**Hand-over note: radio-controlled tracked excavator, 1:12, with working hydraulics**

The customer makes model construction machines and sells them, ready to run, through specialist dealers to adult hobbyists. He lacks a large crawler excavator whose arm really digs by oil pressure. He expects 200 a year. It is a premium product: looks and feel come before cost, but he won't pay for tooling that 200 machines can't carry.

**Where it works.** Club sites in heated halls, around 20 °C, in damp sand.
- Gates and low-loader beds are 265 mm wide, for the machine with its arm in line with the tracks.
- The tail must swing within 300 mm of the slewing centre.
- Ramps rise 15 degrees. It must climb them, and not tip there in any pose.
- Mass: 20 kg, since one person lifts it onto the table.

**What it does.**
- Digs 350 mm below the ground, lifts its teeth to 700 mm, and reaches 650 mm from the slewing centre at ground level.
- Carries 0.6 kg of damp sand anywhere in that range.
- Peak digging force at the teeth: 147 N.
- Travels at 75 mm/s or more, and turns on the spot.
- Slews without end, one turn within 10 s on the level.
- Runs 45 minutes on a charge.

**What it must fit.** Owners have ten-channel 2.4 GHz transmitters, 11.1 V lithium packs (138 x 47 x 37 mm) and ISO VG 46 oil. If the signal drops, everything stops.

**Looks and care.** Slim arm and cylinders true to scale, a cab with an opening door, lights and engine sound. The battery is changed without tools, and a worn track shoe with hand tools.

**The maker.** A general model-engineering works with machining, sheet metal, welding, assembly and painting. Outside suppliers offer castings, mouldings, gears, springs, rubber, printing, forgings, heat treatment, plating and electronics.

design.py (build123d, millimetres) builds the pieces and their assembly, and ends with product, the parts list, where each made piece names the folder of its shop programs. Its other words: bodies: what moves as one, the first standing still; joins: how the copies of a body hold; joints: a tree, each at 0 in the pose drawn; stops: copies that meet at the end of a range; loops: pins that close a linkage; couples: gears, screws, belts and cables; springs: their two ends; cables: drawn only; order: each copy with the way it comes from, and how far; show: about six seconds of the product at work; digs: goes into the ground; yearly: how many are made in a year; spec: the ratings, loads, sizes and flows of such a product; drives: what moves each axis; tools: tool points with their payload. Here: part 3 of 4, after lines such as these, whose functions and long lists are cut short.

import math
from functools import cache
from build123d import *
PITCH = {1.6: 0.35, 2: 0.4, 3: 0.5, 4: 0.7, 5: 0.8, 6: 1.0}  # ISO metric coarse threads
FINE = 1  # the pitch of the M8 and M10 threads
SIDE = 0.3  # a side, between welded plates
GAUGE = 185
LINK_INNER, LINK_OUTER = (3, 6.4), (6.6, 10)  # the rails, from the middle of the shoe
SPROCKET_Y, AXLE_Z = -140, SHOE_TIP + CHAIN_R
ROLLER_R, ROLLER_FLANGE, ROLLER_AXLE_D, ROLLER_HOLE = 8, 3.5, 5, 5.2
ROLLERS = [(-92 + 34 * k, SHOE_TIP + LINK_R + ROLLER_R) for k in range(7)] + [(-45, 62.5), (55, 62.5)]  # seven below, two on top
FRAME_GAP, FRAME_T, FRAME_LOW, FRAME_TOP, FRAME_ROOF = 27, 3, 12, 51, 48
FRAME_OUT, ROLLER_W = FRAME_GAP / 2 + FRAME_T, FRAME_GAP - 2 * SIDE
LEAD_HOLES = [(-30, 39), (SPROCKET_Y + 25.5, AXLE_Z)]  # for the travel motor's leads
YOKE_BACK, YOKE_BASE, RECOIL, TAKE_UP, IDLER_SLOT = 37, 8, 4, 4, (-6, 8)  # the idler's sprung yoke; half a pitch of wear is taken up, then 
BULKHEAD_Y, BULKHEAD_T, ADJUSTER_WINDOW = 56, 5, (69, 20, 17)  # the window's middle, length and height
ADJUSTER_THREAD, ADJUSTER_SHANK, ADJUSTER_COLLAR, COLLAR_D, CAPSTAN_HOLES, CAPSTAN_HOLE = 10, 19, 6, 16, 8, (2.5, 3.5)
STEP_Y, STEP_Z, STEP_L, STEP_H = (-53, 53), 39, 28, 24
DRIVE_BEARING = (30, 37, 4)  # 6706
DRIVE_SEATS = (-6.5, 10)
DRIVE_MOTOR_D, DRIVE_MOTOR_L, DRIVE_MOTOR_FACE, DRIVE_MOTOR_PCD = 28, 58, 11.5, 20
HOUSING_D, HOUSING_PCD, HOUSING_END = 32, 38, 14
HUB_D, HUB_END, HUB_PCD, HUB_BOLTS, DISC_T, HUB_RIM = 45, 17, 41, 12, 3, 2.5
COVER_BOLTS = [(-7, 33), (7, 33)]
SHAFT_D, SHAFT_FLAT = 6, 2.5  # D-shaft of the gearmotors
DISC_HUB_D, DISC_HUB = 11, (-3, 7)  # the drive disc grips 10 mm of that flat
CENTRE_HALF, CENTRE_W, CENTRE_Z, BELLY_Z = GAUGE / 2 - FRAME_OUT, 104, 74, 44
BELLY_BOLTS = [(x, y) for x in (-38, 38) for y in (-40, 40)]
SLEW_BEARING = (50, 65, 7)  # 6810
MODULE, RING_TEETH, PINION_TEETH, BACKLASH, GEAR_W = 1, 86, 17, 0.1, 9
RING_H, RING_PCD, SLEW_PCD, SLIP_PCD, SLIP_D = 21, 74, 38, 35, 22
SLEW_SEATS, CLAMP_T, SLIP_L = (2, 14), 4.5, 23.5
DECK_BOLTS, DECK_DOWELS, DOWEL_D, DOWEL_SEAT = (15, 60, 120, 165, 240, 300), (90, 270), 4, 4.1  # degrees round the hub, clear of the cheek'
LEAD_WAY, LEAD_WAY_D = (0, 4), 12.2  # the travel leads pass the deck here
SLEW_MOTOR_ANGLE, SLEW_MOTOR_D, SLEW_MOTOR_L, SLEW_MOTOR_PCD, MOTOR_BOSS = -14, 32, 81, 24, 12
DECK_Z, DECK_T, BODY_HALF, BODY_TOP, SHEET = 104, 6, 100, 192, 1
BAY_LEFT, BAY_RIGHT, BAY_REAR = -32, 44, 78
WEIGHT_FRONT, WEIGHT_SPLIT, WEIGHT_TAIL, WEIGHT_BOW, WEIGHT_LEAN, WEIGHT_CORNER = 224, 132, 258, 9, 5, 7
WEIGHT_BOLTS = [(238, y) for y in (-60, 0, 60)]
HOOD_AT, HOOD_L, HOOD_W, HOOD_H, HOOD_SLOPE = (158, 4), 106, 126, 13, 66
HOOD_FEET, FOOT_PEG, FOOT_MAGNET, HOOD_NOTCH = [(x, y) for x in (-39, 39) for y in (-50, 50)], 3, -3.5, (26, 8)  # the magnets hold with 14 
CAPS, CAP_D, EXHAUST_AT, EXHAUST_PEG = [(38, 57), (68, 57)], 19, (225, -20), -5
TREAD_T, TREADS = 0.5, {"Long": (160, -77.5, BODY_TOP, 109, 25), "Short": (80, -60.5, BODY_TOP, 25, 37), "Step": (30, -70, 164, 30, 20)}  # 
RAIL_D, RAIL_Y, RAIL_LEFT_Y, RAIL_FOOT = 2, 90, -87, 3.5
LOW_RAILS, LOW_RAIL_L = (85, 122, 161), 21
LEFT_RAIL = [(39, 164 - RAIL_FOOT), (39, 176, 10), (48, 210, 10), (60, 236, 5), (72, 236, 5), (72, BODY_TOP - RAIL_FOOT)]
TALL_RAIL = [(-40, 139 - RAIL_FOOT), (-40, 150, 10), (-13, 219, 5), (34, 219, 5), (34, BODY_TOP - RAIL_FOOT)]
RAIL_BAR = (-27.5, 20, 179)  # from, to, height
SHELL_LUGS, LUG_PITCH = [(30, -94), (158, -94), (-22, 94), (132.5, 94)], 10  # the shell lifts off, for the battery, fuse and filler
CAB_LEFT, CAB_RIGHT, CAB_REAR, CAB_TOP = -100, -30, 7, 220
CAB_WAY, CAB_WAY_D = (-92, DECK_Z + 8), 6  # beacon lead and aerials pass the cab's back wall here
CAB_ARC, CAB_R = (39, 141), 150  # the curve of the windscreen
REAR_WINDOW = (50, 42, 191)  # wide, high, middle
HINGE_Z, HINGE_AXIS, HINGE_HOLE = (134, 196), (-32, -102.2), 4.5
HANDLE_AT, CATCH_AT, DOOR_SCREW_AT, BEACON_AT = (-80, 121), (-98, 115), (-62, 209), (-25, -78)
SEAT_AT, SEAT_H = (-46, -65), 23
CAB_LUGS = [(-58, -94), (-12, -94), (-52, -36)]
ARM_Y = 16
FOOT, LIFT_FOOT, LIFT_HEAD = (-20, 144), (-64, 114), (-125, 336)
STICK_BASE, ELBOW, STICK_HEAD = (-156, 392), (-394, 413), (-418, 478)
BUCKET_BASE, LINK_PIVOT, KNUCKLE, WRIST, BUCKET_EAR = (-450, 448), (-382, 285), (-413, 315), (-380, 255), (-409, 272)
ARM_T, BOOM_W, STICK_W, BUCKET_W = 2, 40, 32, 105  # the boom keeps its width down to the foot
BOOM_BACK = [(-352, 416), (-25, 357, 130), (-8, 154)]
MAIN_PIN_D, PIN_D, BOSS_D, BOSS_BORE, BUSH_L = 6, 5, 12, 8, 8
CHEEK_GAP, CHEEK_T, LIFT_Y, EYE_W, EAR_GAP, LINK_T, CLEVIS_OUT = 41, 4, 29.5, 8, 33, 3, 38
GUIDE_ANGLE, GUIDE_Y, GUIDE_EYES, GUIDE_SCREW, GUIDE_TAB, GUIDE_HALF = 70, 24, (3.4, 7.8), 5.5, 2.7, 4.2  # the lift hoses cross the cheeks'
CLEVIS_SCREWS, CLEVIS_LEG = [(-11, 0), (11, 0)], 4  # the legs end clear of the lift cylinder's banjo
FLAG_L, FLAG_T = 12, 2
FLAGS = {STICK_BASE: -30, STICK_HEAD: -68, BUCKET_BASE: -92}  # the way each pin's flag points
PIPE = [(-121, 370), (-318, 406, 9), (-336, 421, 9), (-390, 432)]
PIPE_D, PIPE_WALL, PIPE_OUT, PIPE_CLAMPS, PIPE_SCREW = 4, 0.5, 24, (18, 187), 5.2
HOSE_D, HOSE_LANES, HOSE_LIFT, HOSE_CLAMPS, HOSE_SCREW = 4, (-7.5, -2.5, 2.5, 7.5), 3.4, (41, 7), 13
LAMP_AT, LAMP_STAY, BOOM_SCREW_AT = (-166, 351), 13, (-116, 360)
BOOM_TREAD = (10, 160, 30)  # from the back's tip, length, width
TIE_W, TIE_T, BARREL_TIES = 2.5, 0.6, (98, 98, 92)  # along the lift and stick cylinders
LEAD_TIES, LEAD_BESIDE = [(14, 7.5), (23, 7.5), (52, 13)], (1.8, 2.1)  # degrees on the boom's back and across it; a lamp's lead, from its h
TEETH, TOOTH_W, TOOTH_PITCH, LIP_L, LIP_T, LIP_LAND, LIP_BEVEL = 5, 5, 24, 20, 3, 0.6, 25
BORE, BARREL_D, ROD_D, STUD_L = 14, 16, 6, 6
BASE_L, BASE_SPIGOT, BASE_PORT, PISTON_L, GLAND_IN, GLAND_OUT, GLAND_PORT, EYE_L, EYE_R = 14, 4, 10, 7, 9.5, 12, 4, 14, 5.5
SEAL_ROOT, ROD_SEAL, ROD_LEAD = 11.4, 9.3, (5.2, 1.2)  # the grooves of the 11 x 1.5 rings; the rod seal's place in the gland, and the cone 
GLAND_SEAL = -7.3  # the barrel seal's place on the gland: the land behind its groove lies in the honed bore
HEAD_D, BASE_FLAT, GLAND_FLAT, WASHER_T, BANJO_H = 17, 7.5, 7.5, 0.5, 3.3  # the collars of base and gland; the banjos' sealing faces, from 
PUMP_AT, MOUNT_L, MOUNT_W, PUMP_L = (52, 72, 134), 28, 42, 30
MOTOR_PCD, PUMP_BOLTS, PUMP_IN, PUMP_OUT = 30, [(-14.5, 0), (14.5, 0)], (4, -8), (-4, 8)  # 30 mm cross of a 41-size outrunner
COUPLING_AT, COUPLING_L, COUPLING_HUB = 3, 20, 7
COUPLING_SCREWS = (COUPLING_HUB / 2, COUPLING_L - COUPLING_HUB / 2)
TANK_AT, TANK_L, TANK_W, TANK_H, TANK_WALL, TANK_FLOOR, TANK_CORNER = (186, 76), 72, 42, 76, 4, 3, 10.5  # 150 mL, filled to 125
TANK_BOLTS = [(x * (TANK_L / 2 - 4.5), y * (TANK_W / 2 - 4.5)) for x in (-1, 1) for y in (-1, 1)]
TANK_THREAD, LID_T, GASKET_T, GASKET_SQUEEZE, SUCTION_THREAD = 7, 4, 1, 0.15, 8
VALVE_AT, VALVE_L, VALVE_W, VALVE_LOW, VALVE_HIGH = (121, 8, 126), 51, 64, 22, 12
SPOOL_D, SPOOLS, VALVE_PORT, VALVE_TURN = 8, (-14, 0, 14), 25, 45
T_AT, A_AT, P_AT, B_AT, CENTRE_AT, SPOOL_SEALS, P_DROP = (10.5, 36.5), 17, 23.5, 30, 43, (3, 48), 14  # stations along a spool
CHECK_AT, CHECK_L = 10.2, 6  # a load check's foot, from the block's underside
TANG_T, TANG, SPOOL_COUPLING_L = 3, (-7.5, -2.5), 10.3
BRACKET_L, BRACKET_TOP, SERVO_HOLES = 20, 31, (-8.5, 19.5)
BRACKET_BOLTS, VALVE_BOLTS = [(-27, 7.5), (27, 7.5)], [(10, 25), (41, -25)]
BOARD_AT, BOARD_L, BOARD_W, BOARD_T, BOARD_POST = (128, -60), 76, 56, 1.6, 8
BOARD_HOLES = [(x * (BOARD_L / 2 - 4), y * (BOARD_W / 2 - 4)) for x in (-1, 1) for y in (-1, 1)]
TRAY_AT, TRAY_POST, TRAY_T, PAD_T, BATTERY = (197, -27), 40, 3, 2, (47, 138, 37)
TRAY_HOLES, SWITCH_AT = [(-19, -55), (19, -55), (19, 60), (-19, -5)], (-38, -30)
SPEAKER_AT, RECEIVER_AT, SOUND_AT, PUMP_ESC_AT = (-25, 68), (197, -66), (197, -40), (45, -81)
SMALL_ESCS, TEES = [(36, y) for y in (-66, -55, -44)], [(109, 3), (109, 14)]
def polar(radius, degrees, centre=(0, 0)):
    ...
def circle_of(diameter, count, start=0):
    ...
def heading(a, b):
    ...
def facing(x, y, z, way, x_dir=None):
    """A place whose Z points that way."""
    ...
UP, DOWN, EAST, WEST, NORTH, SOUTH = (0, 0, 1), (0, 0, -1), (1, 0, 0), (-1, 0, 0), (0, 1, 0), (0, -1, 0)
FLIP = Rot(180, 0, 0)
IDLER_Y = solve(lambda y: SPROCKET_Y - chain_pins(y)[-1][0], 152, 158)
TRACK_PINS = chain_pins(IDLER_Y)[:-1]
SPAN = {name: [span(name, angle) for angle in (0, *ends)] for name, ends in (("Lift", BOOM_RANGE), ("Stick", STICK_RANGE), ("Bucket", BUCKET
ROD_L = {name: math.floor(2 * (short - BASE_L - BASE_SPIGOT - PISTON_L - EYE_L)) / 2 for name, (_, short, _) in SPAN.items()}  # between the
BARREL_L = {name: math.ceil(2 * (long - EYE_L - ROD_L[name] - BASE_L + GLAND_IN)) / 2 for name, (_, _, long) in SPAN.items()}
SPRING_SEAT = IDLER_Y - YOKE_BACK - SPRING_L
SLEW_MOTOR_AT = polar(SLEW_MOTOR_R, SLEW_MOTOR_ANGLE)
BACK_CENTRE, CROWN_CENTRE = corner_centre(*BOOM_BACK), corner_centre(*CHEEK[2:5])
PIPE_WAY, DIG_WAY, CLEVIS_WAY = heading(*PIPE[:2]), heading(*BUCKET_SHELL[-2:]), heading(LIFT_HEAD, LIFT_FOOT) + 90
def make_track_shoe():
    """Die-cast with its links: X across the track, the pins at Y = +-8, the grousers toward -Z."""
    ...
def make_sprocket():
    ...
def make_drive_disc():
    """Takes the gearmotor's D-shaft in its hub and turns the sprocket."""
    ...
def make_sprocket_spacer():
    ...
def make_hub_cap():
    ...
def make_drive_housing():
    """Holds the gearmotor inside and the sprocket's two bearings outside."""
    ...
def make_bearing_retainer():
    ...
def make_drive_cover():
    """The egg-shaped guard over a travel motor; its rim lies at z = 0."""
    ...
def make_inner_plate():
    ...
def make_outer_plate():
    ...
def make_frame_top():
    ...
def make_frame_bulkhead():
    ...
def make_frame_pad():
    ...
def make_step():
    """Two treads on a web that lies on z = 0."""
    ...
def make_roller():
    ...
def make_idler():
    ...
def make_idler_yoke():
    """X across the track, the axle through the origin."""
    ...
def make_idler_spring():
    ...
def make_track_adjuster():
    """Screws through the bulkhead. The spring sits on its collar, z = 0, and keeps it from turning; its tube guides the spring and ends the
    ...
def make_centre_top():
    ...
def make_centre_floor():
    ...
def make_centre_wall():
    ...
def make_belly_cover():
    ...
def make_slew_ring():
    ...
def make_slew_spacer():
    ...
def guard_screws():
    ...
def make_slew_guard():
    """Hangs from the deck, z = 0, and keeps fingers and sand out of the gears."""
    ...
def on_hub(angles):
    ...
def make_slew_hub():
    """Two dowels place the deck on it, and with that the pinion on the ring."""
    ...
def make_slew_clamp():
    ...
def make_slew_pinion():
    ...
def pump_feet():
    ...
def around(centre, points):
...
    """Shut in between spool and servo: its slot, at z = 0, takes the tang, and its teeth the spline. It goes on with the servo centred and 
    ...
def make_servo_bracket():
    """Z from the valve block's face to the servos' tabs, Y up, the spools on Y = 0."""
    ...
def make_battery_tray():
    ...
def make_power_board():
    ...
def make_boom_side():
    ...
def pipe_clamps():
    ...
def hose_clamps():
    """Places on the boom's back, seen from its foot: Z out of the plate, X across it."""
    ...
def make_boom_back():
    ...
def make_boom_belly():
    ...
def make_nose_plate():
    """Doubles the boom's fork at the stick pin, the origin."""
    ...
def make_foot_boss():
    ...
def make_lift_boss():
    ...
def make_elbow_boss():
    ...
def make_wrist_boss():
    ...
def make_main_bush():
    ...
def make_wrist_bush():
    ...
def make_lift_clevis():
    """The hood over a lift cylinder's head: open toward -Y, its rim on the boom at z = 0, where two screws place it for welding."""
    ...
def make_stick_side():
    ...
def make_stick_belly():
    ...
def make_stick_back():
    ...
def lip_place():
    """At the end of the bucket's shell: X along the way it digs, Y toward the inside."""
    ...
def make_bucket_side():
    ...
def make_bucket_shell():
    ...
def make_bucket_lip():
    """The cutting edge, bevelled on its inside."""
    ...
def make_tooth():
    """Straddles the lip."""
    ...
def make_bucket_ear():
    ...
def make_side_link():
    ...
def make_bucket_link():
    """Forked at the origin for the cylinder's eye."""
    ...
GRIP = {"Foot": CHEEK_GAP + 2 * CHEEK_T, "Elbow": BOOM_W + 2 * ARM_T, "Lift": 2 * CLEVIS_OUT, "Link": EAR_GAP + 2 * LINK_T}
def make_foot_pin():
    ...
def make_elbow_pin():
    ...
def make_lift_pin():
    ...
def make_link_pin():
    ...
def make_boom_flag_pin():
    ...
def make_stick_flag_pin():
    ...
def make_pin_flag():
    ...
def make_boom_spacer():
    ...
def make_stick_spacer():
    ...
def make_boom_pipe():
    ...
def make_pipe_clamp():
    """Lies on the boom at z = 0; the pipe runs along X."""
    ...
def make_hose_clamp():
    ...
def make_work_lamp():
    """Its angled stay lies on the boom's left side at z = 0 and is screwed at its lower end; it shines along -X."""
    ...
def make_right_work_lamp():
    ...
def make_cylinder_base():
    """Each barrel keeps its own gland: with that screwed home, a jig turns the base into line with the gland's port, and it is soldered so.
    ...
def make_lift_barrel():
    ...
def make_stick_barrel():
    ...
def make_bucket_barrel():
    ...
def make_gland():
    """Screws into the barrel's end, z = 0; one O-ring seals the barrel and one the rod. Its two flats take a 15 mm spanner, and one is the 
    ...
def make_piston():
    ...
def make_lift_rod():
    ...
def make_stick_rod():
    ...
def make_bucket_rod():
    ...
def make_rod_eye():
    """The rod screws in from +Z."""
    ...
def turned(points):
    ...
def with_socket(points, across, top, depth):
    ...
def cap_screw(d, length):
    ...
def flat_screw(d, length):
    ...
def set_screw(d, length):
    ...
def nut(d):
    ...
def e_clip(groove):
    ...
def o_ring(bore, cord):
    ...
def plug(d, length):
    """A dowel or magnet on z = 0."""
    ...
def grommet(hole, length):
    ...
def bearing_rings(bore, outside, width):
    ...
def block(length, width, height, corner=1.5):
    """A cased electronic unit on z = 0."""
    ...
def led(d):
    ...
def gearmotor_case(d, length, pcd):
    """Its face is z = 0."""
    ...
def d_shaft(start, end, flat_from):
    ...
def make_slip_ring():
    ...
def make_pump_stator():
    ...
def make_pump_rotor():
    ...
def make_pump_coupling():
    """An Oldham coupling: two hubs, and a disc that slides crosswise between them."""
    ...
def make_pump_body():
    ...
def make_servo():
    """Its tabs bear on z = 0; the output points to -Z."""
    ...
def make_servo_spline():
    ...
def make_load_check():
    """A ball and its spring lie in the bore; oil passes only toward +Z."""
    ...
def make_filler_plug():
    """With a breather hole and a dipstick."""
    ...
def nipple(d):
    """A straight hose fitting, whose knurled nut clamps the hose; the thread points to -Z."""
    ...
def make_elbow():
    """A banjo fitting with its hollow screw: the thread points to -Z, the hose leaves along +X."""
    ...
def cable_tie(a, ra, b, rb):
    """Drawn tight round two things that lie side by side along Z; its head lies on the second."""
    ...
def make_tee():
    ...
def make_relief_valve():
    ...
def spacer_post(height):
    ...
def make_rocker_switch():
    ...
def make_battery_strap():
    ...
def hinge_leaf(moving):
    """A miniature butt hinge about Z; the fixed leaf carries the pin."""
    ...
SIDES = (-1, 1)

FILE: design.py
def outward(side, u, y=SPROCKET_Y, z=AXLE_Z):
    """On a track, u from its middle, with Z pointing away from the machine."""
    return Pos(side * (GAUGE / 2 + u), y, z) * Rot(0, 90 * side, 0)


def on_both(u, points=((0, 0),), turn=Pos()):
    """The same places on both final drives."""
    return [outward(side, u) * Pos(x, y) * turn for side in SIDES for x, y in points]


def side_view(x, y, z):
    """X to the right, Y up, Z toward -Y."""
    return Pos(x, y, z) * Plane.XZ.location


def arm(pin, across=0):
    return side_view(pin[0], ARM_Y - across, pin[1])


def arm_pair(pin, gap, thickness):
    """Two plates that far apart."""
    return [arm(pin, gap / 2), arm(pin, -gap / 2 - thickness)]


def under_deck(points):
    return [facing(x, y, DECK_Z - DECK_T, DOWN) for x, y in points]


def cab(y):
    return side_view(CAB_ARC[0], y, CAB_ARC[1])


def ram(base, tip, port, across=0):
    """A cylinder's base pin, with Z toward its rod's pin; port: the side of its fittings."""
    way = heading(base, tip)
    (x, z), (px, pz) = polar(1, way), polar(1, way + 90 * port)
    return facing(base[0], ARM_Y - across, base[1], (x, 0, z), (px, 0, pz))


RAMS = [("Lift", ram(LIFT_HEAD, LIFT_FOOT, 1, LIFT_Y)), ("Lift", ram(LIFT_HEAD, LIFT_FOOT, 1, -LIFT_Y)), ("Stick", ram(STICK_BASE, STICK_HEAD, -1)), ("Bucket", ram(BUCKET_BASE, KNUCKLE, -1))]
GLANDS = [place * Pos(0, 0, BASE_L + BARREL_L[name]) for name, place in RAMS]
ROD_EYES = [place * Pos(0, 0, SPAN[name][0]) * FLIP for name, place in RAMS]
RODS = [place * Pos(0, 0, SPAN[name][0] - EYE_L - ROD_L[name]) for name, place in RAMS]
BASE_SEATS = [place * facing(BASE_FLAT, 0, BASE_PORT, EAST, UP if name == "Lift" else DOWN) for name, place in RAMS]
GLAND_SEATS = [gland * facing(GLAND_FLAT, 0, GLAND_PORT, EAST, UP if name == "Lift" else DOWN) for (name, _), gland in zip(RAMS, GLANDS)]
BASE_ELBOWS, GLAND_ELBOWS = ([seat * Pos(0, 0, WASHER_T) for seat in seats] for seats in (BASE_SEATS, GLAND_SEATS))
SHOE_PLACES = [Pos(0, (a[0] + b[0]) / 2, (a[1] + b[1]) / 2) * Rot(heading(a, b), 0, 0) for a, b in zip(TRACK_PINS, TRACK_PINS[1:] + TRACK_PINS[:1])]
PINION = Pos(*SLEW_MOTOR_AT, CENTRE_Z + RING_H - GEAR_W) * Rot(0, 0, 180 + 180 / PINION_TEETH + SLEW_MOTOR_ANGLE * (1 + RING_TEETH / PINION_TEETH))
PUMP, TANK, VALVE, BRACKET = facing(*PUMP_AT, EAST, NORTH), Pos(*TANK_AT, DECK_Z), Pos(*VALVE_AT), facing(*VALVE_AT, WEST, SOUTH)
PUMP_SHAFT = PUMP * Rot(0, 0, 90)
SPOOL_PLACES = [VALVE * facing(0, y, 0, EAST, DOWN) for y in SPOOLS]
COUPLINGS = [VALVE * facing(TANG[1] - 0.2, y, 0, WEST, UP) for y in SPOOLS]
SERVOS = [BRACKET * Pos(-y, 0, BRACKET_L) for y in SPOOLS]
A_PORTS, B_PORTS = ([VALVE * Pos(x, y, VALVE_HIGH) for y in SPOOLS] for x in (A_AT, B_AT))
LID = TANK * Pos(0, 0, TANK_H + GASKET_T - GASKET_SQUEEZE)
SUCTION_PORTS = [PUMP * Pos(*PUMP_IN, MOUNT_L + PUMP_L), TANK * tank_ports()[0]]
MAIN_PORTS = [PUMP * Pos(*PUMP_OUT, MOUNT_L + PUMP_L), *[TANK * port for port in tank_ports()[1:]], VALVE * facing(P_AT, VALVE_W / 2, -P_DROP, NORTH)]
FILTER, RELIEF = VALVE * facing(VALVE_L, -VALVE_PORT, 0, EAST), VALVE * Pos(P_AT, VALVE_PORT, VALVE_HIGH) * Rot(0, 0, 135)
TRAY = Pos(*TRAY_AT, DECK_Z + TRAY_POST)
CLIPPED = [(FOOT, "Foot"), (ELBOW, "Elbow"), (LIFT_FOOT, "Lift"), (LIFT_HEAD, "Lift"), (WRIST, "Link"), (LINK_PIVOT, "Link"), (KNUCKLE, "Link"), (BUCKET_EAR, "Link")]
FLAG_PLACES = [arm(pin, (BOOM_W if pin == STICK_BASE else STICK_W) / 2) * Rot(0, 0, way) for pin, way in FLAGS.items()]
BOOM_FLANKS = [Pos(0, 0, BOOM_W / 2), Pos(0, 0, -BOOM_W / 2) * Rot(0, 180, 0)]
PIPE_CLAMP_PLACES = [arm(p) * Rot(0, 0, PIPE_WAY) * flank for flank in BOOM_FLANKS for p in pipe_clamps()]
PIPE_ENDS = [arm(PIPE[k], side * PIPE_OUT) * facing(0, 0, 0, (*polar(1, heading(PIPE[j], PIPE[k])), 0)) for side in (1, -1) for k, j in ((0, 1), (-1, -2))]
LAMPS = [arm(LAMP_AT, BOOM_W / 2), arm(LAMP_AT, -BOOM_W / 2) * FLIP]
CLEVISES = [arm(LIFT_HEAD) * Rot(0, 0, CLEVIS_WAY) * flank for flank in BOOM_FLANKS]
GUIDES = [arm(on_crown(0)) * Rot(0, 0, GUIDE_ANGLE - 90) * Rot(0, turn, 0) * Pos(0, 0, CHEEK_GAP / 2 + CHEEK_T) for turn in (0, 180)]
BACK_WAY = heading(*BOOM_BACK[:2])
BOOM_PAD = arm(polar(BOOM_TREAD[0] + BOOM_TREAD[1] / 2, BACK_WAY, BOOM_BACK[0])) * Rot(0, 0, BACK_WAY) * facing(0, 0, 0, NORTH, EAST)
LEAD_TIE_PLACES = [arm(polar(BOOM_BACK[1][2] + HOSE_LIFT, angle, BACK_CENTRE), side * across) * facing(0, 0, 0, (*polar(side, angle + 90), 0), (0, 0, side)) for side in SIDES for angle, across in LEAD_TIES]
DOOR_SCREW = facing(DOOR_SCREW_AT[0], CAB_LEFT - SHEET, DOOR_SCREW_AT[1], SOUTH, UP)
HINGES = [Pos(*HINGE_AXIS, z) for z in HINGE_Z]
HINGE_SCREWS = [hinge * facing(x, y, 0, SOUTH, UP) for x, y in ((HINGE_HOLE, 1.2), (-HINGE_HOLE - 1.5, 0.2)) for hinge in HINGES]
MIRRORS = [Pos(CAB_ARC[0] + (CAB_RAIL[3][0] + CAB_RAIL[4][0]) / 2, CAB_LEFT + 3.5, CAB_ARC[1] + (CAB_RAIL[3][1] + CAB_RAIL[4][1]) / 2) * Rot(0, 90 - heading(*CAB_RAIL[3:5]), 0),
           side_view(TALL_RAIL[1][0], RAIL_Y, TALL_RAIL[1][1]) * Rot(0, 0, heading(*TALL_RAIL[1:3])) * facing(36, 0, 0, EAST, NORTH)]


if __name__ == "__main__":
    shoe, sprocket, roller, idler, tooth = make_track_shoe(), make_sprocket(), make_roller(), make_idler(), make_tooth()
    drive_inner, drive_outer = bearing_rings(*DRIVE_BEARING)
    slew_inner, slew_outer = bearing_rings(*SLEW_BEARING)
    shoulder_screw = with_socket([(0, -38), (2, -38), (2, -30), (2.5, -30), (2.5, 0), (4.5, 0), (4.5, 4), (0, 4)], 2.5, 4, 2)
    track_pin = turned([(0, 0), (0.8, 0), (0.99, 0.3), (0.99, 16.8), (1.04, 17), (1.04, 20), (0, 20)])
    master_pin = with_socket([(0, 0), (0.8, 0), (0.99, 0.3), (0.99, 16.7), (1.25, 17), (1.25, 20), (0, 20)], 1.3, 20, 1.2)
    pan_screw = turned([(0, -4), (0.8, -4), (0.8, 0), (1.6, 0), (1.6, 0.55), (1, 1.3), (0, 1.3)])
    union = turned([(PIPE_D / 2 + 0.05, -3), (3, -3), (3, 1), (2.2, 1), (2.2, 2), (2.8, 2), (2.8, 7), (1.1, 7), (1.1, 0), (PIPE_D / 2 + 0.05, 0)])
    port_washer = turned([(2.05, 0), (3.5, 0), (3.5, WASHER_T), (2.05, WASHER_T)])
    return_filter = turned([(1.5, -4), (2.5, -4), (2.5, 0), (4, 0), (4, 3), (6, 3), (7, 4), (7, 21), (6, 22), (4, 22), (4, 29), (1.5, 29)])
    speaker = turned([(0, 3), (15.5, 0), (18, 0), (18, 3), (9, 5), (9, 9), (0, 9)])
    slip_rotor = turned([(0, -11.5), (3.9, -11.5), (3.9, 1.05), (8, 1.05), (8, 9.95), (0, 9.95)])

    def each(piece, places):
        return [place * piece for place in places]

    track_x = [side * GAUGE / 2 for side in SIDES]
    deck, slew = Pos(0, 0, DECK_Z), Pos(0, 0, CENTRE_Z)
    cab_y = (CAB_LEFT + CAB_RIGHT) / 2
    assembly = Compound(children=[
        # Undercarriage
        slew * make_centre_top(),  # Centre top-1
        Pos(0, 0, BELLY_Z) * make_centre_floor(),  # Centre floor-1
        *each(make_centre_wall(), [side_view(0, y, BELLY_Z) for y in (FRAME_T - CENTRE_W / 2, CENTRE_W / 2)]),  # Centre wall
        Pos(0, 0, BELLY_Z - SHEET) * make_belly_cover(),  # Belly cover-1
        *each(cap_screw(3, 4), [facing(x, y, BELLY_Z - SHEET, DOWN) for x, y in BELLY_BOLTS]),  # Belly screw
        *each(make_inner_plate(), [Plane.YZ.offset(side * (CENTRE_HALF + FRAME_T / 2) - FRAME_T / 2).location for side in SIDES]),  # Inner plate
        *each(make_outer_plate(), [Plane.YZ.offset(side * (GAUGE / 2 + FRAME_OUT - FRAME_T / 2) - FRAME_T / 2).location for side in SIDES]),  # Outer plate
        *each(grommet(5, FRAME_T), [outward(side, -FRAME_OUT, y, z) for side in SIDES for y, z in LEAD_HOLES]),  # Grommet

        *each(make_frame_top(), [Pos(x, 9, FRAME_ROOF) for x in track_x]),  # Frame top
        *each(make_frame_bulkhead(), [side_view(x, BULKHEAD_Y + BULKHEAD_T, AXLE_Z) for x in track_x]),  # Frame bulkhead
        *each(make_frame_pad(), [outward(side, FRAME_OUT, -87, 38) for side in SIDES]),  # Frame pad
        *each(make_step(), [outward(side, FRAME_OUT, y, STEP_Z) for side in SIDES for y in STEP_Y]),  # Step
        *each(cap_screw(2, 3), [outward(side, FRAME_OUT + SHEET, y + dy, STEP_Z) for side in SIDES for y in STEP_Y for dy in (-8, 8)]),  # Step screw
        *each(roller, [outward(side, 0, y, z) for side in SIDES for y, z in ROLLERS]),  # Roller
        *each(shoulder_screw, [outward(side, FRAME_OUT, y, z) for side in SIDES for y, z in ROLLERS]),  # Roller axle
        *each(nut(4), [outward(side, -FRAME_OUT, y, z) * FLIP * Rot(0, 0, 30) for side in SIDES for y, z in ROLLERS]),  # Roller nut
        *each(idler, [outward(side, 0, IDLER_Y) for side in SIDES]),  # Idler
        *each(make_idler_yoke(), [Pos(x, IDLER_Y, AXLE_Z) for x in track_x]),  # Idler yoke
        *each(plug(ROLLER_AXLE_D, 32), [outward(side, -16, IDLER_Y) for side in SIDES]),  # Idler axle
        *each(make_track_adjuster(), [facing(x, SPRING_SEAT, AXLE_Z, NORTH, EAST) for x in track_x]),  # Track adjuster
        *each(make_idler_spring(), [facing(x, SPRING_SEAT, AXLE_Z, NORTH) for x in track_x]),  # Idler spring
        *each(cap_screw(4, 80), [facing(x, SPRING_SEAT - ADJUSTER_COLLAR - ADJUSTER_SHANK - TAKE_UP, AXLE_Z, SOUTH) for x in track_x]),  # Tension screw
        *each(make_drive_housing(), on_both(0)),  # Drive housing
        *each(cap_screw(3, 6), on_both(-FRAME_OUT - 3, circle_of(HOUSING_PCD, 4, 45), FLIP)),  # Housing screw
        *each(gearmotor_case(DRIVE_MOTOR_D, DRIVE_MOTOR_L, DRIVE_MOTOR_PCD), on_both(DRIVE_MOTOR_FACE)),  # Travel motor
        *each(d_shaft(-11.95, HUB_END + DISC_HUB[1] - DRIVE_MOTOR_FACE, 2.2), on_both(DRIVE_MOTOR_FACE)),  # Travel motor shaft
        *each(drive_inner, [place for u in DRIVE_SEATS for place in on_both(u)]),  # Sprocket bearing inner ring
        *each(drive_outer, [place for u in DRIVE_SEATS for place in on_both(u)]),  # Sprocket bearing outer ring
        *each(make_sprocket_spacer(), on_both(DRIVE_SEATS[0] + DRIVE_BEARING[2])),  # Sprocket spacer
        *each(sprocket, [outward(side, 0) * Rot(0, 0, 90 - 90 * side) for side in SIDES]),  # Sprocket
        *each(make_bearing_retainer(), on_both(HOUSING_END)),  # Bearing retainer
        *each(flat_screw(3, 10), on_both(HOUSING_END + 2.6, circle_of(DRIVE_MOTOR_PCD, 4, 45))),  # Travel motor screw
        *each(make_drive_disc(), on_both(HUB_END)),  # Drive disc
        *each(make_hub_cap(), on_both(HUB_END + DISC_T)),  # Hub cap
        *each(cap_screw(2, 8), on_both(HUB_END + DISC_T + HUB_RIM, circle_of(HUB_PCD, HUB_BOLTS))),  # Hub bolt
        *each(make_drive_cover(), on_both(-FRAME_OUT, turn=Rot(0, 180, 0))),  # Drive cover
        *each(cap_screw(3, 16), on_both(-FRAME_OUT - 12, COVER_BOLTS, FLIP)),  # Drive cover screw
        *each(shoe, [Pos(x, 0, 0) * place for x in track_x for place in SHOE_PLACES]),  # Track shoe
        *each(track_pin, [outward(side, -LINK_OUTER[1], y, z) for side in SIDES for y, z in TRACK_PINS[:-1]]),  # Track pin
        *each(master_pin, [outward(side, -LINK_OUTER[1], *TRACK_PINS[-1]) for side in SIDES]),  # Master pin
        # Slew ring
        slew * make_slew_ring(),  # Slew ring-1
        *each(cap_screw(4, 10), [facing(x, y, CENTRE_Z - FRAME_T, DOWN) for x, y in circle_of(RING_PCD, 6)]),  # Ring bolt
        *each(slew_inner, [slew * Pos(0, 0, z) for z in SLEW_SEATS]),  # Slew bearing inner ring
        *each(slew_outer, [slew * Pos(0, 0, z) for z in SLEW_SEATS]),  # Slew bearing outer ring
        slew * Pos(0, 0, SLEW_SEATS[0] + SLEW_BEARING[2]) * make_slew_spacer(),  # Slew spacer-1
        slew * make_slew_hub(),  # Slew hub-1
        *each(plug(DOWEL_D, 2 * DECK_T), [deck * Pos(x, y, -2 * DECK_T) for x, y in on_hub(DECK_DOWELS)]),  # Deck dowel
        slew * Pos(0, 0, SLEW_SEATS[0] - CLAMP_T) * make_slew_clamp(),  # Slew clamp-1
        *each(flat_screw(4, 10), [slew * facing(x, y, SLEW_SEATS[0] - CLAMP_T, DOWN) for x, y in circle_of(SLEW_PCD, 3, 30)]),  # Slew clamp screw
        slew * Pos(0, 0, SLEW_SEATS[0] - CLAMP_T) * make_slip_ring(),  # Slip ring-1
        slew * Pos(0, 0, SLEW_SEATS[0] - CLAMP_T) * slip_rotor,  # Slip ring rotor-1
        *each(cap_screw(3, 6), [slew * facing(x, y, SLEW_SEATS[0] - CLAMP_T - 2.5, DOWN) for x, y in circle_of(SLIP_PCD, 3, 90)]),  # Slip ring screw
        Pos(*SLEW_MOTOR_AT, DECK_Z) * FLIP * gearmotor_case(SLEW_MOTOR_D, SLEW_MOTOR_L, SLEW_MOTOR_PCD),  # Slew motor-1
        PINION * Pos(0, 0, DECK_Z - PINION.position.Z) * FLIP * d_shaft(-11.95, 24.5, 8),  # Slew motor shaft-1
        *each(flat_screw(3, 10), under_deck(around(SLEW_MOTOR_AT, circle_of(SLEW_MOTOR_PCD, 4, 45)))),  # Slew motor screw
        PINION * make_slew_pinion(),  # Slew pinion-1
        PINION * facing(SHAFT_FLAT + 4, 0, -3.5, EAST) * set_screw(4, 4),  # Pinion set screw-1
        deck * Pos(0, 0, -DECK_T) * make_slew_guard(),  # Slew guard-1
        *each(cap_screw(3, 6), [facing(x, y, DECK_Z - DECK_T - 2, DOWN) for x, y in guard_screws()]),  # Guard screw
        deck * Pos(*LEAD_WAY, -DECK_T) * grommet(LEAD_WAY_D, DECK_T),  # Deck grommet-1
        # Deck and counterweight
        deck * make_deck(),  # Deck-1
        *each(cap_screw(4, 12), [deck * Pos(x, y) for x, y in on_hub(DECK_BOLTS)]),  # Deck bolt
        *each(make_cheek(), arm_pair(FOOT, CHEEK_GAP, CHEEK_T)),  # Cheek
        *each(make_cylinder_lug(), arm_pair(LIFT_FOOT, 2 * (CLEVIS_OUT - CHEEK_T), CHEEK_T)),  # Cylinder lug
        *each(make_hose_guide(), GUIDES),  # Hose guide
        *each(flat_screw(3, 6), [place * Pos(0, -GUIDE_SCREW, GUIDE_TAB) for place in GUIDES]),  # Guide screw
        Pos(WEIGHT_FRONT, 0, DECK_Z) * make_weight_base(),  # Weight base-1
        Pos(WEIGHT_FRONT, 0, WEIGHT_SPLIT) * make_counterweight(),  # Counterweight-1
        *each(flat_screw(6, 45), under_deck(WEIGHT_BOLTS)),  # Weight bolt
        Pos(*EXHAUST_AT, BODY_TOP) * make_exhaust(),  # Exhaust-1
        # Oil supply and valves
        PUMP * make_pump_mount(),  # Pump mount-1
        *each(flat_screw(4, 12), under_deck(pump_feet())),  # Pump mount screw
        PUMP * make_pump_stator(),  # Pump motor stator-1
        PUMP_SHAFT * make_pump_rotor(),  # Pump motor rotor-1
        *each(cap_screw(4, 12), [PUMP * Pos(x, y, 8) for x, y in circle_of(MOTOR_PCD, 4, 45)]),  # Pump motor screw
        PUMP_SHAFT * Pos(0, 0, COUPLING_AT) * make_pump_coupling(),  # Pump coupling-1
        *each(set_screw(3, 5), [PUMP_SHAFT * facing(SHAFT_FLAT + 5, 0, COUPLING_AT + z, EAST) for z in COUPLING_SCREWS]),  # Pump set screw
        PUMP * Pos(0, 0, MOUNT_L) * make_pump_body(),  # Pump-1
        PUMP_SHAFT * Pos(0, 0, MOUNT_L) * FLIP * d_shaft(-19.95, MOUNT_L - COUPLING_AT - COUPLING_L + COUPLING_HUB - 0.2, 5),  # Pump shaft-1
        *each(cap_screw(4, 35), [PUMP * Pos(x, y, MOUNT_L + PUMP_L) for x, y in PUMP_BOLTS]),  # Pump screw
        TANK * make_tank(),  # Tank-1
        *each(flat_screw(3, 12), under_deck(around(TANK_AT, TANK_BOLTS))),  # Tank screw
        LID * make_tank_lid(),  # Tank lid-1
        TANK * Pos(0, 0, TANK_H - GASKET_SQUEEZE / 2) * make_tank_seal(),  # Tank seal-1
        *each(cap_screw(3, 10), [LID * Pos(x, y, LID_T) for x, y in TANK_BOLTS]),  # Lid screw
        LID * Pos(0, 0, LID_T) * make_filler_plug(),  # Filler plug-1
        VALVE * make_valve_block(),  # Valve block-1
        *each(flat_screw(4, 12), under_deck(around(VALVE_AT, VALVE_BOLTS))),  # Valve block screw
        *each(set_screw(5, 4), [*[VALVE * facing(x, -VALVE_W / 2, 0, SOUTH) for x in T_AT], VALVE * facing(VALVE_L, VALVE_PORT, 0, EAST)]),  # Gallery plug
        *each(set_screw(3, 3), [VALVE * facing(CENTRE_AT, side * VALVE_W / 2, 0, (0, side, 0)) for side in SIDES]),  # Centre plug
        *each(make_load_check(), [VALVE * Pos(P_AT, y, CHECK_AT - VALVE_LOW) for y in SPOOLS]),  # Load check
        *each(set_screw(6, 5), [VALVE * facing(P_AT, y, -VALVE_LOW, DOWN) for y in SPOOLS]),  # Check plug
        *each(make_spool(), [place * Rot(0, 0, VALVE_TURN) for place in SPOOL_PLACES]),  # Spool
        *each(o_ring(6, 1), [place * Pos(0, 0, z) for z in SPOOL_SEALS for place in SPOOL_PLACES]),  # Spool seal
        *each(e_clip(6), [place * Pos(0, 0, z) for z in (-0.8, VALVE_L + 0.1) for place in SPOOL_PLACES]),  # Spool clip
        *each(make_spool_coupling(), COUPLINGS),  # Spool coupling
        BRACKET * make_servo_bracket(),  # Servo bracket-1
        *each(cap_screw(3, 25), [BRACKET * Pos(x, y, BRACKET_L) for x, y in BRACKET_BOLTS]),  # Bracket screw
        *each(make_servo(), SERVOS),  # Servo
        *each(make_servo_spline(), [place * Rot(0, 0, 90) for place in SERVOS]),  # Servo spline
        *each(cap_screw(2, 6), [place * Pos(0, y, 2) for place in SERVOS for y in SERVO_HOLES]),  # Servo screw
        *each(nipple(4), A_PORTS + B_PORTS),  # Work fitting
        *each(nipple(5), MAIN_PORTS),  # Main fitting
        *each(nipple(SUCTION_THREAD), SUCTION_PORTS),  # Suction fitting
        FILTER * return_filter,  # Return filter-1
        RELIEF * make_relief_valve(),  # Relief valve-1
        *each(make_tee(), [Pos(x, y, VALVE_AT[2] + BRACKET_TOP) for x, y in TEES]),  # Hose tee
        # Electrics
        *each(spacer_post(BOARD_POST), [deck * Pos(x, y) for x, y in around(BOARD_AT, BOARD_HOLES)]),  # Board post
        Pos(*BOARD_AT, DECK_Z + BOARD_POST) * make_power_board(),  # Power board-1
        *each(cap_screw(3, 6), [deck * Pos(x, y, BOARD_POST + BOARD_T) for x, y in around(BOARD_AT, BOARD_HOLES)]),  # Board screw
        deck * Pos(*PUMP_ESC_AT) * block(55, 12, 26),  # Pump controller-1
        *each(block(34, 8, 22), [deck * Pos(x, y) for x, y in SMALL_ESCS]),  # Motor controller
        deck * Pos(*RECEIVER_AT) * block(30, 26, 15),  # Receiver-1
        deck * Pos(*SOUND_AT) * block(30, 18, 10),  # Sound module-1
        deck * Pos(*SPEAKER_AT) * speaker,  # Speaker-1
        *each(spacer_post(TRAY_POST), [deck * Pos(x, y) for x, y in around(TRAY_AT, TRAY_HOLES)]),  # Tray post
        TRAY * make_battery_tray(),  # Battery tray-1
        *each(flat_screw(3, 8), [TRAY * Pos(x, y, TRAY_T) for x, y in TRAY_HOLES]),  # Tray screw
        TRAY * Pos(*SWITCH_AT, TRAY_T) * Rot(0, 0, 90) * make_rocker_switch(),  # Main switch-1
        TRAY * Pos(0, 0, TRAY_T) * block(BATTERY[0], BATTERY[1] - 8, PAD_T, 3),  # Battery pad-1
        TRAY * Pos(0, 0, TRAY_T + PAD_T) * block(*BATTERY, 3),  # Battery-1
        TRAY * Pos(0, 8, (BATTERY[2] + TRAY_T + PAD_T) / 2) * make_battery_strap(),  # Battery strap-1
        # Covers
        deck * make_body_shell(),  # Body shell-1
        deck * make_left_step(),  # Left step-1
        deck * make_right_steps(),  # Right steps-1
        side_view(0, BAY_LEFT, DECK_Z) * make_left_bay_wall(),  # Left bay wall-1
        side_view(0, BAY_RIGHT + SHEET, DECK_Z) * make_right_bay_wall(),  # Right bay wall-1
        Pos(BAY_REAR, BAY_LEFT, DECK_Z) * Plane.YZ.location * make_bay_bulkhead(),  # Bay bulkhead-1
        *each(make_shell_lug(), [deck * Pos(x, y) for x, y in SHELL_LUGS]),  # Shell lug
        *each(plug(6, 3), [deck * Pos(x, y) for x, y in on_lugs(-1)]),  # Shell magnet
        *each(cap_screw(3, 5), [deck * Pos(x, y) for x, y in on_lugs(1)]),  # Shell stud
        *each(make_cover_lug(), [deck * Pos(x, y) for x, y in CAB_LUGS]),  # Cover lug
        *each(flat_screw(3, 10), under_deck(CAB_LUGS)),  # Cover screw
        Pos(*HOOD_AT, BODY_TOP) * make_hood(),  # Hood-1
        *each(make_hood_foot(), hood_feet()),  # Hood foot
        *each(plug(4, 2), [foot * Pos(FOOT_MAGNET, 0) for foot in hood_feet()]),  # Hood magnet
        Pos(*TREADS["Long"][:3]) * make_long_tread(),  # Long tread-1
        Pos(*TREADS["Short"][:3]) * make_short_tread(),  # Short tread-1
        Pos(*TREADS["Step"][:3]) * make_step_tread(),  # Step tread-1
        *each(make_round_cap(), [Pos(x, y, BODY_TOP) for x, y in CAPS]),  # Round cap
        *each(nut(3), [facing(x, y, BODY_TOP - SHEET, DOWN) for x, y in CAPS]),  # Cap nut
        *each(make_low_rail(), [side_view(x, RAIL_Y, BODY_TOP) for x in LOW_RAILS]),  # Low rail
        side_view(TALL_RAIL[0][0], RAIL_Y, TALL_RAIL[0][1]) * make_tall_rail(),  # Tall rail-1
        facing(RAIL_BAR[0], RAIL_Y, RAIL_BAR[2], EAST) * make_rail_bar(),  # Rail bar-1
        side_view(LEFT_RAIL[0][0], RAIL_LEFT_Y, LEFT_RAIL[0][1]) * make_left_rail(),  # Left rail-1
        *each(nut(2), [Pos(*foot) for foot in rail_feet()] + [facing(x, y, z - SHEET, DOWN) for x, y, z in rail_feet()]),  # Rail nut
        *each(make_mirror(), MIRRORS),  # Mirror
        # Cab
        cab(CAB_LEFT + SHEET) * make_cab_left(),  # Cab left-1
        cab(CAB_RIGHT) * make_cab_right(),  # Cab right-1
        cab(cab_y) * make_cab_roof(),  # Cab roof-1
        cab(cab_y) * make_cab_front(),  # Cab front-1
        cab(CAB_LEFT + 3.5) * make_cab_rail(),  # Cab rail-1
        cab(cab_y) * make_windscreen(),  # Windscreen-1
        cab(CAB_LEFT + 2 * SHEET) * make_side_glass(),  # Side glass-1
        cab(CAB_RIGHT - SHEET) * make_right_glass(),  # Right glass-1
        Pos(CAB_REAR - 2 * SHEET, cab_y, REAR_WINDOW[2]) * Plane.YZ.location * make_rear_glass(),  # Rear glass-1
        facing(CAB_REAR, *CAB_WAY, WEST) * grommet(CAB_WAY_D, SHEET),  # Cab grommet-1
        cab(CAB_LEFT) * make_door(),  # Door-1
        cab(CAB_LEFT + SHEET) * make_door_glass(),  # Door glass-1
        cab(CAB_LEFT - SHEET) * make_window_rim(),  # Window rim-1
        DOOR_SCREW * pan_screw,  # Door screw-1
        DOOR_SCREW * Pos(0, 0, -SHEET) * FLIP * nut(1.6),  # Door nut-1
        side_view(HANDLE_AT[0], CAB_LEFT - SHEET, HANDLE_AT[1]) * make_door_handle(),  # Door handle-1
        *each(hinge_leaf(False), HINGES),  # Hinge fixed leaf
        *each(hinge_leaf(True), HINGES),  # Hinge moving leaf
        *each(pan_screw, HINGE_SCREWS),  # Hinge screw
        *each(nut(1.6), [place * Pos(0, 0, -2 * SHEET) * FLIP for place in HINGE_SCREWS]),  # Hinge nut
        facing(CATCH_AT[0], CAB_LEFT, CATCH_AT[1], NORTH) * plug(4, 2),  # Door magnet-1
        deck * Pos(*SEAT_AT) * make_seat(),  # Seat-1
        deck * Pos(*SEAT_AT, SEAT_H) * make_driver(),  # Driver-1
        Pos(*BEACON_AT, CAB_TOP) * make_beacon_base(),  # Beacon base-1
        Pos(*BEACON_AT, CAB_TOP + 4) * led(3),  # Beacon LED-1
        Pos(*BEACON_AT, CAB_TOP + 4) * make_beacon_lens(),  # Beacon lens-1
        # Boom
        *each(make_boom_side(), arm_pair(FOOT, BOOM_W - 2 * ARM_T, ARM_T)),  # Boom side
        arm(FOOT) * make_boom_back(),  # Boom back-1
        arm(FOOT) * make_boom_belly(),  # Boom belly-1
        *each(make_nose_plate(), arm_pair(ELBOW, BOOM_W, ARM_T)),  # Nose plate
        arm(FOOT) * make_foot_boss(),  # Foot boss-1
        arm(LIFT_HEAD) * make_lift_boss(),  # Lift boss-1
        *each(make_lift_clevis(), CLEVISES),  # Lift clevis
        *each(cap_screw(2, 20), [place * Pos(x, y, CLEVIS_OUT - BOOM_W / 2) for place in CLEVISES for x, y in CLEVIS_SCREWS]),  # Clevis screw
        *each(cap_screw(2, 4), [arm(BOOM_SCREW_AT) * flank for flank in BOOM_FLANKS]),  # Boom screw
        BOOM_PAD * make_boom_tread(),  # Boom tread-1
        *each(make_main_bush(), [place for pin, gap in ((FOOT, CHEEK_GAP), (ELBOW, BOOM_W - 2 * ARM_T)) for place in arm_pair(pin, gap - 2 * SIDE - 2 * BUSH_L, BUSH_L)]),  # Main bush
        *each(make_boom_pipe(), [arm(PIPE[0], side * PIPE_OUT) for side in (1, -1)]),  # Boom pipe
        *each(union, PIPE_ENDS),  # Pipe union
        *each(make_pipe_clamp(), PIPE_CLAMP_PLACES),  # Pipe clamp
        *each(cap_screw(2, 8), [place * Pos(0, PIPE_SCREW, PIPE_OUT - BOOM_W / 2 + 1.5) for place in PIPE_CLAMP_PLACES]),  # Pipe clamp screw
        *each(make_hose_clamp(), [arm(FOOT) * place for place in hose_clamps()]),  # Hose clamp
        *each(cap_screw(2, 5), [arm(FOOT) * place * Pos(side * HOSE_SCREW, 0, 3) for place in hose_clamps() for side in SIDES]),  # Hose clamp screw
        *each(cable_tie((0, 0), HOSE_D / 2, LEAD_BESIDE, 0.75), LEAD_TIE_PLACES),  # Lead tie
        LAMPS[0] * make_work_lamp(),  # Work lamp-1
        LAMPS[1] * make_right_work_lamp(),  # Right work lamp-1
        *each(led(5), [lamp * facing(-17, 0, 6.5, WEST) for lamp in LAMPS]),  # Work lamp LED
        *each(cap_screw(2, 4), [lamp * Pos(0, side * LAMP_STAY, 2) for side, lamp in zip(SIDES, LAMPS)]),  # Lamp screw
        # Stick, linkage and bucket
        *each(make_stick_side(), arm_pair(ELBOW, STICK_W - 2 * ARM_T, ARM_T)),  # Stick side
        arm(ELBOW) * make_stick_belly(),  # Stick belly-1
        arm(ELBOW) * make_stick_back(),  # Stick back-1
        arm(ELBOW) * make_elbow_boss(),  # Elbow boss-1
        *each(make_wrist_boss(), [arm(WRIST), arm(LINK_PIVOT)]),  # Wrist boss
        *each(make_wrist_bush(), [place for pin in (WRIST, LINK_PIVOT) for place in arm_pair(pin, EAR_GAP - 2 * SIDE - 2 * BUSH_L, BUSH_L)]),  # Wrist bush
        *each(make_side_link(), [place * Rot(0, 0, heading(LINK_PIVOT, KNUCKLE)) for place in arm_pair(LINK_PIVOT, EAR_GAP, LINK_T)]),  # Side link
        arm(KNUCKLE) * Rot(0, 0, heading(KNUCKLE, BUCKET_EAR)) * make_bucket_link(),  # Bucket link-1
        *each(make_bucket_side(), arm_pair(WRIST, BUCKET_W - 2 * ARM_T, ARM_T)),  # Bucket side
        arm(WRIST) * make_bucket_shell(),  # Bucket shell-1
        arm(WRIST) * lip_place() * make_bucket_lip(),  # Bucket lip-1
        *each(tooth, [arm(WRIST, TOOTH_PITCH * (k - (TEETH - 1) / 2)) * lip_place() for k in range(TEETH)]),  # Tooth
        *each(make_bucket_ear(), arm_pair(WRIST, EAR_GAP, LINK_T)),  # Bucket ear
        # Pins
        arm(FOOT) * make_foot_pin(),  # Foot pin-1
        arm(ELBOW) * make_elbow_pin(),  # Elbow pin-1
        *each(make_lift_pin(), [arm(pin) for pin, kind in CLIPPED if kind == "Lift"]),  # Lift pin
        *each(make_link_pin(), [arm(pin) for pin, kind in CLIPPED if kind == "Link"]),  # Link pin
        *each(e_clip(4), [arm(pin, side * (GRIP[kind] / 2 + SIDE + 0.4) - 0.35) * Rot(0, 0, -90) for side in SIDES for pin, kind in CLIPPED]),  # Pin clip

        FLAG_PLACES[0] * make_boom_flag_pin(),  # Boom flag pin-1
        *each(make_stick_flag_pin(), FLAG_PLACES[1:]),  # Stick flag pin
        *each(make_pin_flag(), FLAG_PLACES),  # Pin flag
        *each(cap_screw(2, 4), [place * Pos(FLAG_L, 0, FLAG_T) for place in FLAG_PLACES]),  # Flag screw
        *each(make_boom_spacer(), [arm(STICK_BASE), arm(STICK_BASE) * FLIP]),  # Boom spacer
        *each(make_stick_spacer(), [arm(pin) * turn for pin in (STICK_HEAD, BUCKET_BASE) for turn in (Pos(), FLIP)]),  # Stick spacer
        # Cylinders: left lift, right lift, stick, bucket
        *each(make_cylinder_base(), [place for _, place in RAMS]),  # Cylinder base
        *each(make_lift_barrel(), [place * Pos(0, 0, BASE_L) for _, place in RAMS[:2]]),  # Lift barrel
        RAMS[2][1] * Pos(0, 0, BASE_L) * make_stick_barrel(),  # Stick barrel-1
        RAMS[3][1] * Pos(0, 0, BASE_L) * make_bucket_barrel(),  # Bucket barrel-1
        *each(make_gland(), GLANDS),  # Gland
        *each(o_ring(11, 1.5), [place * Pos(0, 0, GLAND_SEAL) for place in GLANDS]),  # Gland seal
        *each(o_ring(6, 1.5), [place * Pos(0, 0, ROD_SEAL) for place in GLANDS]),  # Rod seal
        *each(make_piston(), [place * Pos(0, 0, -PISTON_L) for place in RODS]),  # Piston
        *each(o_ring(11, 1.5), [place * Pos(0, 0, -PISTON_L / 2) for place in RODS]),  # Piston seal
        *each(make_lift_rod(), RODS[:2]),  # Lift rod
        RODS[2] * make_stick_rod(),  # Stick rod-1
        RODS[3] * make_bucket_rod(),  # Bucket rod-1
        *each(make_rod_eye(), ROD_EYES),  # Rod eye
        *each(port_washer, BASE_SEATS + GLAND_SEATS),  # Port washer
        *each(make_elbow(), BASE_ELBOWS + GLAND_ELBOWS),  # Cylinder elbow
        *each(cable_tie((0, 0), BARREL_D / 2, ((BARREL_D + HOSE_D) / 2, 0), HOSE_D / 2), [place * Pos(0, 0, along) for (_, place), along in zip(RAMS, BARREL_TIES)]),  # Barrel tie
    ])


# ---- The product


WHITE, BLACK, STEEL, BRASS, ALLOY = "white paint", "black paint", "stainless steel", "brass", "aluminium"
S235, DC01, FREE, C45, C360, AL, INOX = "mild steel S235", "steel DC01", "free-cutting steel 11SMnPb30", "steel C45", "brass C360", "aluminium 6061-T6", "stainless steel 303"
MADE = [
    ("zinc", "#26272a paint", ["Track shoe"]),
    (S235, BLACK, ["Centre top", "Centre floor", "Centre wall", "Inner plate", "Outer plate", "Frame top", "Frame bulkhead", "Frame pad", "Bucket side", "Bucket shell", "Bucket ear", "Side link", "Bucket link", "Pin flag"]),
    ("structural steel S355", BLACK, ["Bucket lip", "Tooth"]),
    (DC01, BLACK, ["Belly cover", "Hood", "Cab left", "Cab right", "Cab roof", "Cab front", "Cab rail"]),
    (S235, WHITE, ["Deck", "Cheek", "Cylinder lug", "Counterweight", "Shell lug", "Cover lug", "Boom side", "Boom back", "Boom belly", "Nose plate", "Foot boss", "Lift boss", "Lift clevis", "Stick side", "Stick belly", "Stick back", "Elbow boss", "Wrist boss"]),
    (DC01, WHITE, ["Body shell", "Left step", "Right steps", "Left bay wall", "Right bay wall", "Bay bulkhead", "Door"]),
    (AL, WHITE, ["Weight base"]),
    (C45, "blackened steel", ["Sprocket", "Drive disc", "Slew ring", "Slew pinion"]),
    (FREE, "blackened steel", ["Roller", "Idler", "Idler yoke", "Drive housing", "Bearing retainer", "Sprocket spacer", "Slew spacer", "Slew hub", "Slew clamp", "Track adjuster", "Valve block", "Boom spacer", "Stick spacer"]),
    (AL, BLACK, ["Drive cover", "Hub cap", "Round cap", "Beacon base"]),
    (AL, ALLOY, ["Pump mount", "Tank", "Tank lid", "Servo bracket", "Battery tray"]),
    (INOX, STEEL, ["Lift rod", "Stick rod", "Bucket rod"]),
    ("stainless steel 420", STEEL, ["Spool", "Foot pin", "Elbow pin", "Lift pin", "Link pin", "Boom flag pin", "Stick flag pin"]),
    ("stainless steel 304", STEEL, ["Step"]),
    ("stainless steel 304", BLACK, ["Lift barrel", "Stick barrel", "Bucket barrel", "Low rail", "Tall rail", "Left rail", "Rail bar"]),
    ("spring steel", "steel", ["Idler spring"]),
    (C360, BRASS, ["Main bush", "Wrist bush", "Piston", "Spool coupling"]),
    (C360, BLACK, ["Cylinder base", "Gland"]),
    (C360, "chrome", ["Rod eye"]),
    ("brass C260", BLACK, ["Boom pipe"]),
    ("acrylic", "clear", ["Windscreen", "Side glass", "Right glass", "Rear glass", "Door glass"]),
    ("acrylic", "#f09a0a plastic", ["Beacon lens"]),
    ("PA12", "black plastic", ["Slew guard", "Pipe clamp", "Hose clamp", "Hose guide", "Work lamp", "Right work lamp", "Door handle", "Hood foot"]),
    ("PA12", "dark grey plastic", ["Exhaust"]),
    ("PA12", "grey plastic", ["Seat", "Mirror"]),
    ("PA12", "#9fb2cf plastic", ["Driver"]),
    ("rubber NBR", "black rubber", ["Tank seal", "Window rim"]),
    ("rubber NBR", "dark grey rubber", ["Boom tread"]),
    ("rubber NBR", "#9a9fab plastic", ["Long tread", "Short tread", "Step tread"]),
    ("FR4", "green plastic", ["Power board"]),
]
STANDARD = {
    "ISO4762 M2x3": ["Step screw"], "ISO4762 M2x4": ["Lamp screw", "Flag screw", "Boom screw"], "ISO4762 M2x5": ["Hose clamp screw"], "ISO4762 M2x6": ["Servo screw"], "ISO4762 M2x8": ["Hub bolt", "Pipe clamp screw"], "ISO4762 M2x20": ["Clevis screw"],
    "ISO4762 M3x4": ["Belly screw"], "ISO4762 M3x5": ["Shell stud"], "ISO4762 M3x6": ["Housing screw", "Board screw", "Slip ring screw", "Guard screw"], "ISO4762 M3x10": ["Lid screw"], "ISO4762 M3x16": ["Drive cover screw"], "ISO4762 M3x25": ["Bracket screw"],
    "ISO4762 M4x10": ["Ring bolt"], "ISO4762 M4x12": ["Deck bolt", "Pump motor screw"], "ISO4762 M4x35": ["Pump screw"], "ISO4762 M4x80": ["Tension screw"],
    "ISO10642 M3x6": ["Guide screw"], "ISO10642 M3x8": ["Tray screw"], "ISO10642 M3x10": ["Travel motor screw", "Slew motor screw", "Cover screw"], "ISO10642 M3x12": ["Tank screw"],
    "ISO10642 M4x10": ["Slew clamp screw"], "ISO10642 M4x12": ["Pump mount screw", "Valve block screw"], "ISO10642 M6x45": ["Weight bolt"],
    "ISO4026 M3x3": ["Centre plug"], "ISO4026 M3x5": ["Pump set screw"], "ISO4026 M4x4": ["Pinion set screw"], "ISO4026 M5x4": ["Gallery plug"], "ISO4026 M6x5": ["Check plug"], "ISO7045 M1.6x4": ["Hinge screw", "Door screw"],
    "ISO4032 M2": ["Rail nut"], "ISO4032 M3": ["Cap nut"], "ISO4032 M1.6": ["Hinge nut", "Door nut"], "ISO10511 M4": ["Roller nut"], "ISO2338 4x12": ["Deck dowel"], "ISO2338 5x32": ["Idler axle"], "DIN6799 4": ["Pin clip"], "DIN6799 6": ["Spool clip"],
    "ORING 6x1": ["Spool seal"], "ORING 11x1.5": ["Gland seal", "Piston seal"], "ORING 6x1.5": ["Rod seal"],
    "MAGNET 6x3": ["Shell magnet"], "MAGNET 4x2": ["Hood magnet", "Door magnet"], "LED 3": ["Beacon LED"], "LED 5": ["Work lamp LED"], "SWITCH rocker": ["Main switch"],
}


def thread(d, start, end, male=False, at=(0, 0), pitch=None):
    """A thread along a piece's Z."""
    return {"male": male, "d": d, "pitch": pitch or PITCH[d], "from": [*at, start], "to": [*at, end]}


def unit(name, material, finish, grams=None, threads=()):
    return {"bought": name, "material": material, "finish": finish, **({"grams": grams} if grams else {}), **({"threads": list(threads)} if threads else {})}


TRAVEL_MOTOR = "brushless motor with planetary gearbox, 28 mm, 11.1 V 25 W, 1:264, 32 rpm, 5 N m at stall, 2.5 N m rated"
SLEW_MOTOR = "brushless motor with planetary gearbox, 32 mm, 11.1 V 15 W, 1:139, 42 rpm, 2 N m at stall, 1 N m rated"
PUMP_MOTOR = "brushless outrunner motor 4130, 600 rpm/V, 11.1 V 300 W, 6 mm shaft"
GEAR_PUMP, SERVO = "hydraulic gear pump 0.2 mL a turn, 1.2 L/min, 40 bar continuous", "metal-gear mini servo 23 x 12, 5 V, 0.3 N m, 25-tooth spline"
SLIP_RING, HINGE = "capsule slip ring 22 x 26 mm, 12 circuits 2 A", "miniature butt hinge 7 mm"
BOUGHT = {
    "Roller axle": unit("shoulder screw 5 x 30, M4 x 8", "steel", "blackened steel", threads=[thread(4, -30, -38, True)]),
    "Track pin": unit("knurled hinge pin 2 x 20, knurl 2.1 x 3", "steel", "steel"),
    "Master pin": unit("screw-in hinge pin 2 x 20, thread-forming M2.5 x 3, Allen head", "steel", "steel", threads=[thread(2.5, 17, 20, True, pitch=-0.45)]),
    "Travel motor": unit(TRAVEL_MOTOR, "steel", "steel", 165, [thread(3, 0, -6, at=p) for p in circle_of(DRIVE_MOTOR_PCD, 4, 45)]),
    "Travel motor shaft": unit(TRAVEL_MOTOR, "steel", "steel"),
    "Slew motor": unit(SLEW_MOTOR, "steel", BLACK, 250, [thread(3, 0, -6, at=p) for p in circle_of(SLEW_MOTOR_PCD, 4, 45)]),
    "Slew motor shaft": unit(SLEW_MOTOR, "steel", "steel"),
    **{f"Sprocket bearing {ring} ring": unit("sealed ball bearing 6706, 30 x 37 x 4", "steel", "steel", 4) for ring in ("inner", "outer")},
    **{f"Slew bearing {ring} ring": unit("sealed ball bearing 6810, 50 x 65 x 7", "steel", "steel", 26) for ring in ("inner", "outer")},
    "Slip ring": unit(SLIP_RING, "ABS", "black plastic", 14),
    "Slip ring rotor": unit(SLIP_RING, "ABS", "black plastic", 3),
    "Pump motor stator": unit(PUMP_MOTOR, "aluminium", "copper", 240, [thread(4, 0, -6, at=p) for p in circle_of(MOTOR_PCD, 4, 45)]),
    "Pump motor rotor": unit(PUMP_MOTOR, "steel", BLACK, 160),
    "Pump coupling": unit("Oldham coupling 15 x 20, bores 6 mm, 0.8 N m, 0.5 mm offset", "aluminium", ALLOY, 8, [{**thread(3, 0, 0), "from": [7.5, 0, z], "to": [3, 0, z]} for z in COUPLING_SCREWS]),
    "Pump": unit(GEAR_PUMP, "steel", "steel", 210, [thread(SUCTION_THREAD, PUMP_L, PUMP_L - 6, at=PUMP_IN, pitch=FINE), thread(5, PUMP_L, PUMP_L - 6, at=PUMP_OUT)]),
    "Pump shaft": unit(GEAR_PUMP, "steel", "steel"),
    "Servo": unit(SERVO, "ABS", "black plastic", 19),
    "Servo spline": unit(SERVO, "steel", "steel", 1),
    "Filler plug": unit("knurled breather plug M8 x 1, with dipstick", "brass", "chrome", threads=[thread(SUCTION_THREAD, 0, -LID_T, True, pitch=FINE)]),
    "Load check": unit("screw-in ball check valve M6 x 6, opens at 0.3 bar", "steel", "steel", threads=[thread(6, 0, CHECK_L, True)]),
    "Work fitting": unit("hose fitting M4 with clamp nut, 4 mm hose, 100 bar", "brass", "chrome", threads=[thread(4, 0, -4, True)]),
    "Main fitting": unit("hose fitting M5 with clamp nut, 5 mm hose", "brass", "chrome", threads=[thread(5, 0, -4, True)]),
    "Suction fitting": unit("hose fitting M8 x 1 with clamp nut, 8 mm hose", "brass", "chrome", threads=[thread(SUCTION_THREAD, 0, -4, True, pitch=FINE)]),
    "Cylinder elbow": unit("banjo hose fitting M4 with clamp nut and upper washer, 4 mm hose, 100 bar", "brass", "chrome", threads=[thread(4, 0, -4, True)]),
    "Port washer": unit("copper sealing washer 4 x 7 x 0.5", "copper", "copper"),
    "Pipe union": unit("solder nipple with clamp nut, 4 mm pipe to 4 mm hose, 100 bar", "brass", "dark grey paint"),
    "Hose tee": unit("Y hose fitting with clamp nuts, 4 mm hose, 100 bar", "brass", "chrome"),
    "Return filter": unit("in-line oil filter M5, 25 micron", "aluminium", ALLOY, 12, [thread(5, 0, -4, True)]),
    "Relief valve": unit("adjustable relief valve M5, set to 34 bar", "brass", "dark grey paint", 30, [thread(5, 0, -5, True)]),
    "Board post": unit("hexagon spacer M3 x 8", "brass", BRASS, threads=[thread(3, 0, -5, True), thread(3, BOARD_POST, BOARD_POST - 6)]),
    "Tray post": unit("hexagon spacer M3 x 40", "brass", BRASS, threads=[thread(3, 0, -5, True), thread(3, TRAY_POST, TRAY_POST - 6)]),
    "Pump controller": unit("brushless speed controller 11.1 V 40 A, low-voltage cut-off", "ABS", "blue plastic", 45),
    "Motor controller": unit("reversing brushless speed controller 11.1 V 20 A, with current limit", "ABS", "red plastic", 18),
    "Receiver": unit("radio receiver 2.4 GHz, 10 channels, 5 V, with failsafe and two aerials on 400 mm coaxial leads", "ABS", "black plastic", 15),
    "Sound module": unit("engine sound module 5 V 3 W", "ABS", "black plastic", 12),
    "Speaker": unit("loudspeaker 36 mm, 8 ohm 3 W", "steel", "black plastic", 22),
    "Battery": unit("lithium polymer pack 3S 11.1 V 6500 mAh, with protection and thermistor", "ABS", "#d8a21a plastic", 470),
    "Battery pad": unit("self-adhesive foam battery pad, 2 mm", "foam", "black foam"),
    "Grommet": unit("cable bush for a 5 mm hole", "rubber", "black rubber"),
    "Cab grommet": unit("cable bush for a 6 mm hole", "rubber", "black rubber"),
    "Deck grommet": unit("cable bush for a 12 mm hole", "rubber", "black rubber"),
    "Battery strap": {**unit("hook-and-loop strap 20 mm", "fabric", "black fabric"), "flexible": True},
    **{name: {**unit(f"cable tie 2.5 x {length}", "PA6", "black plastic"), "flexible": True} for name, length in (("Barrel tie", 100), ("Lead tie", 60))},
    "Hinge fixed leaf": unit(HINGE, "brass", BLACK),
    "Hinge moving leaf": unit(HINGE, "brass", BLACK),
}
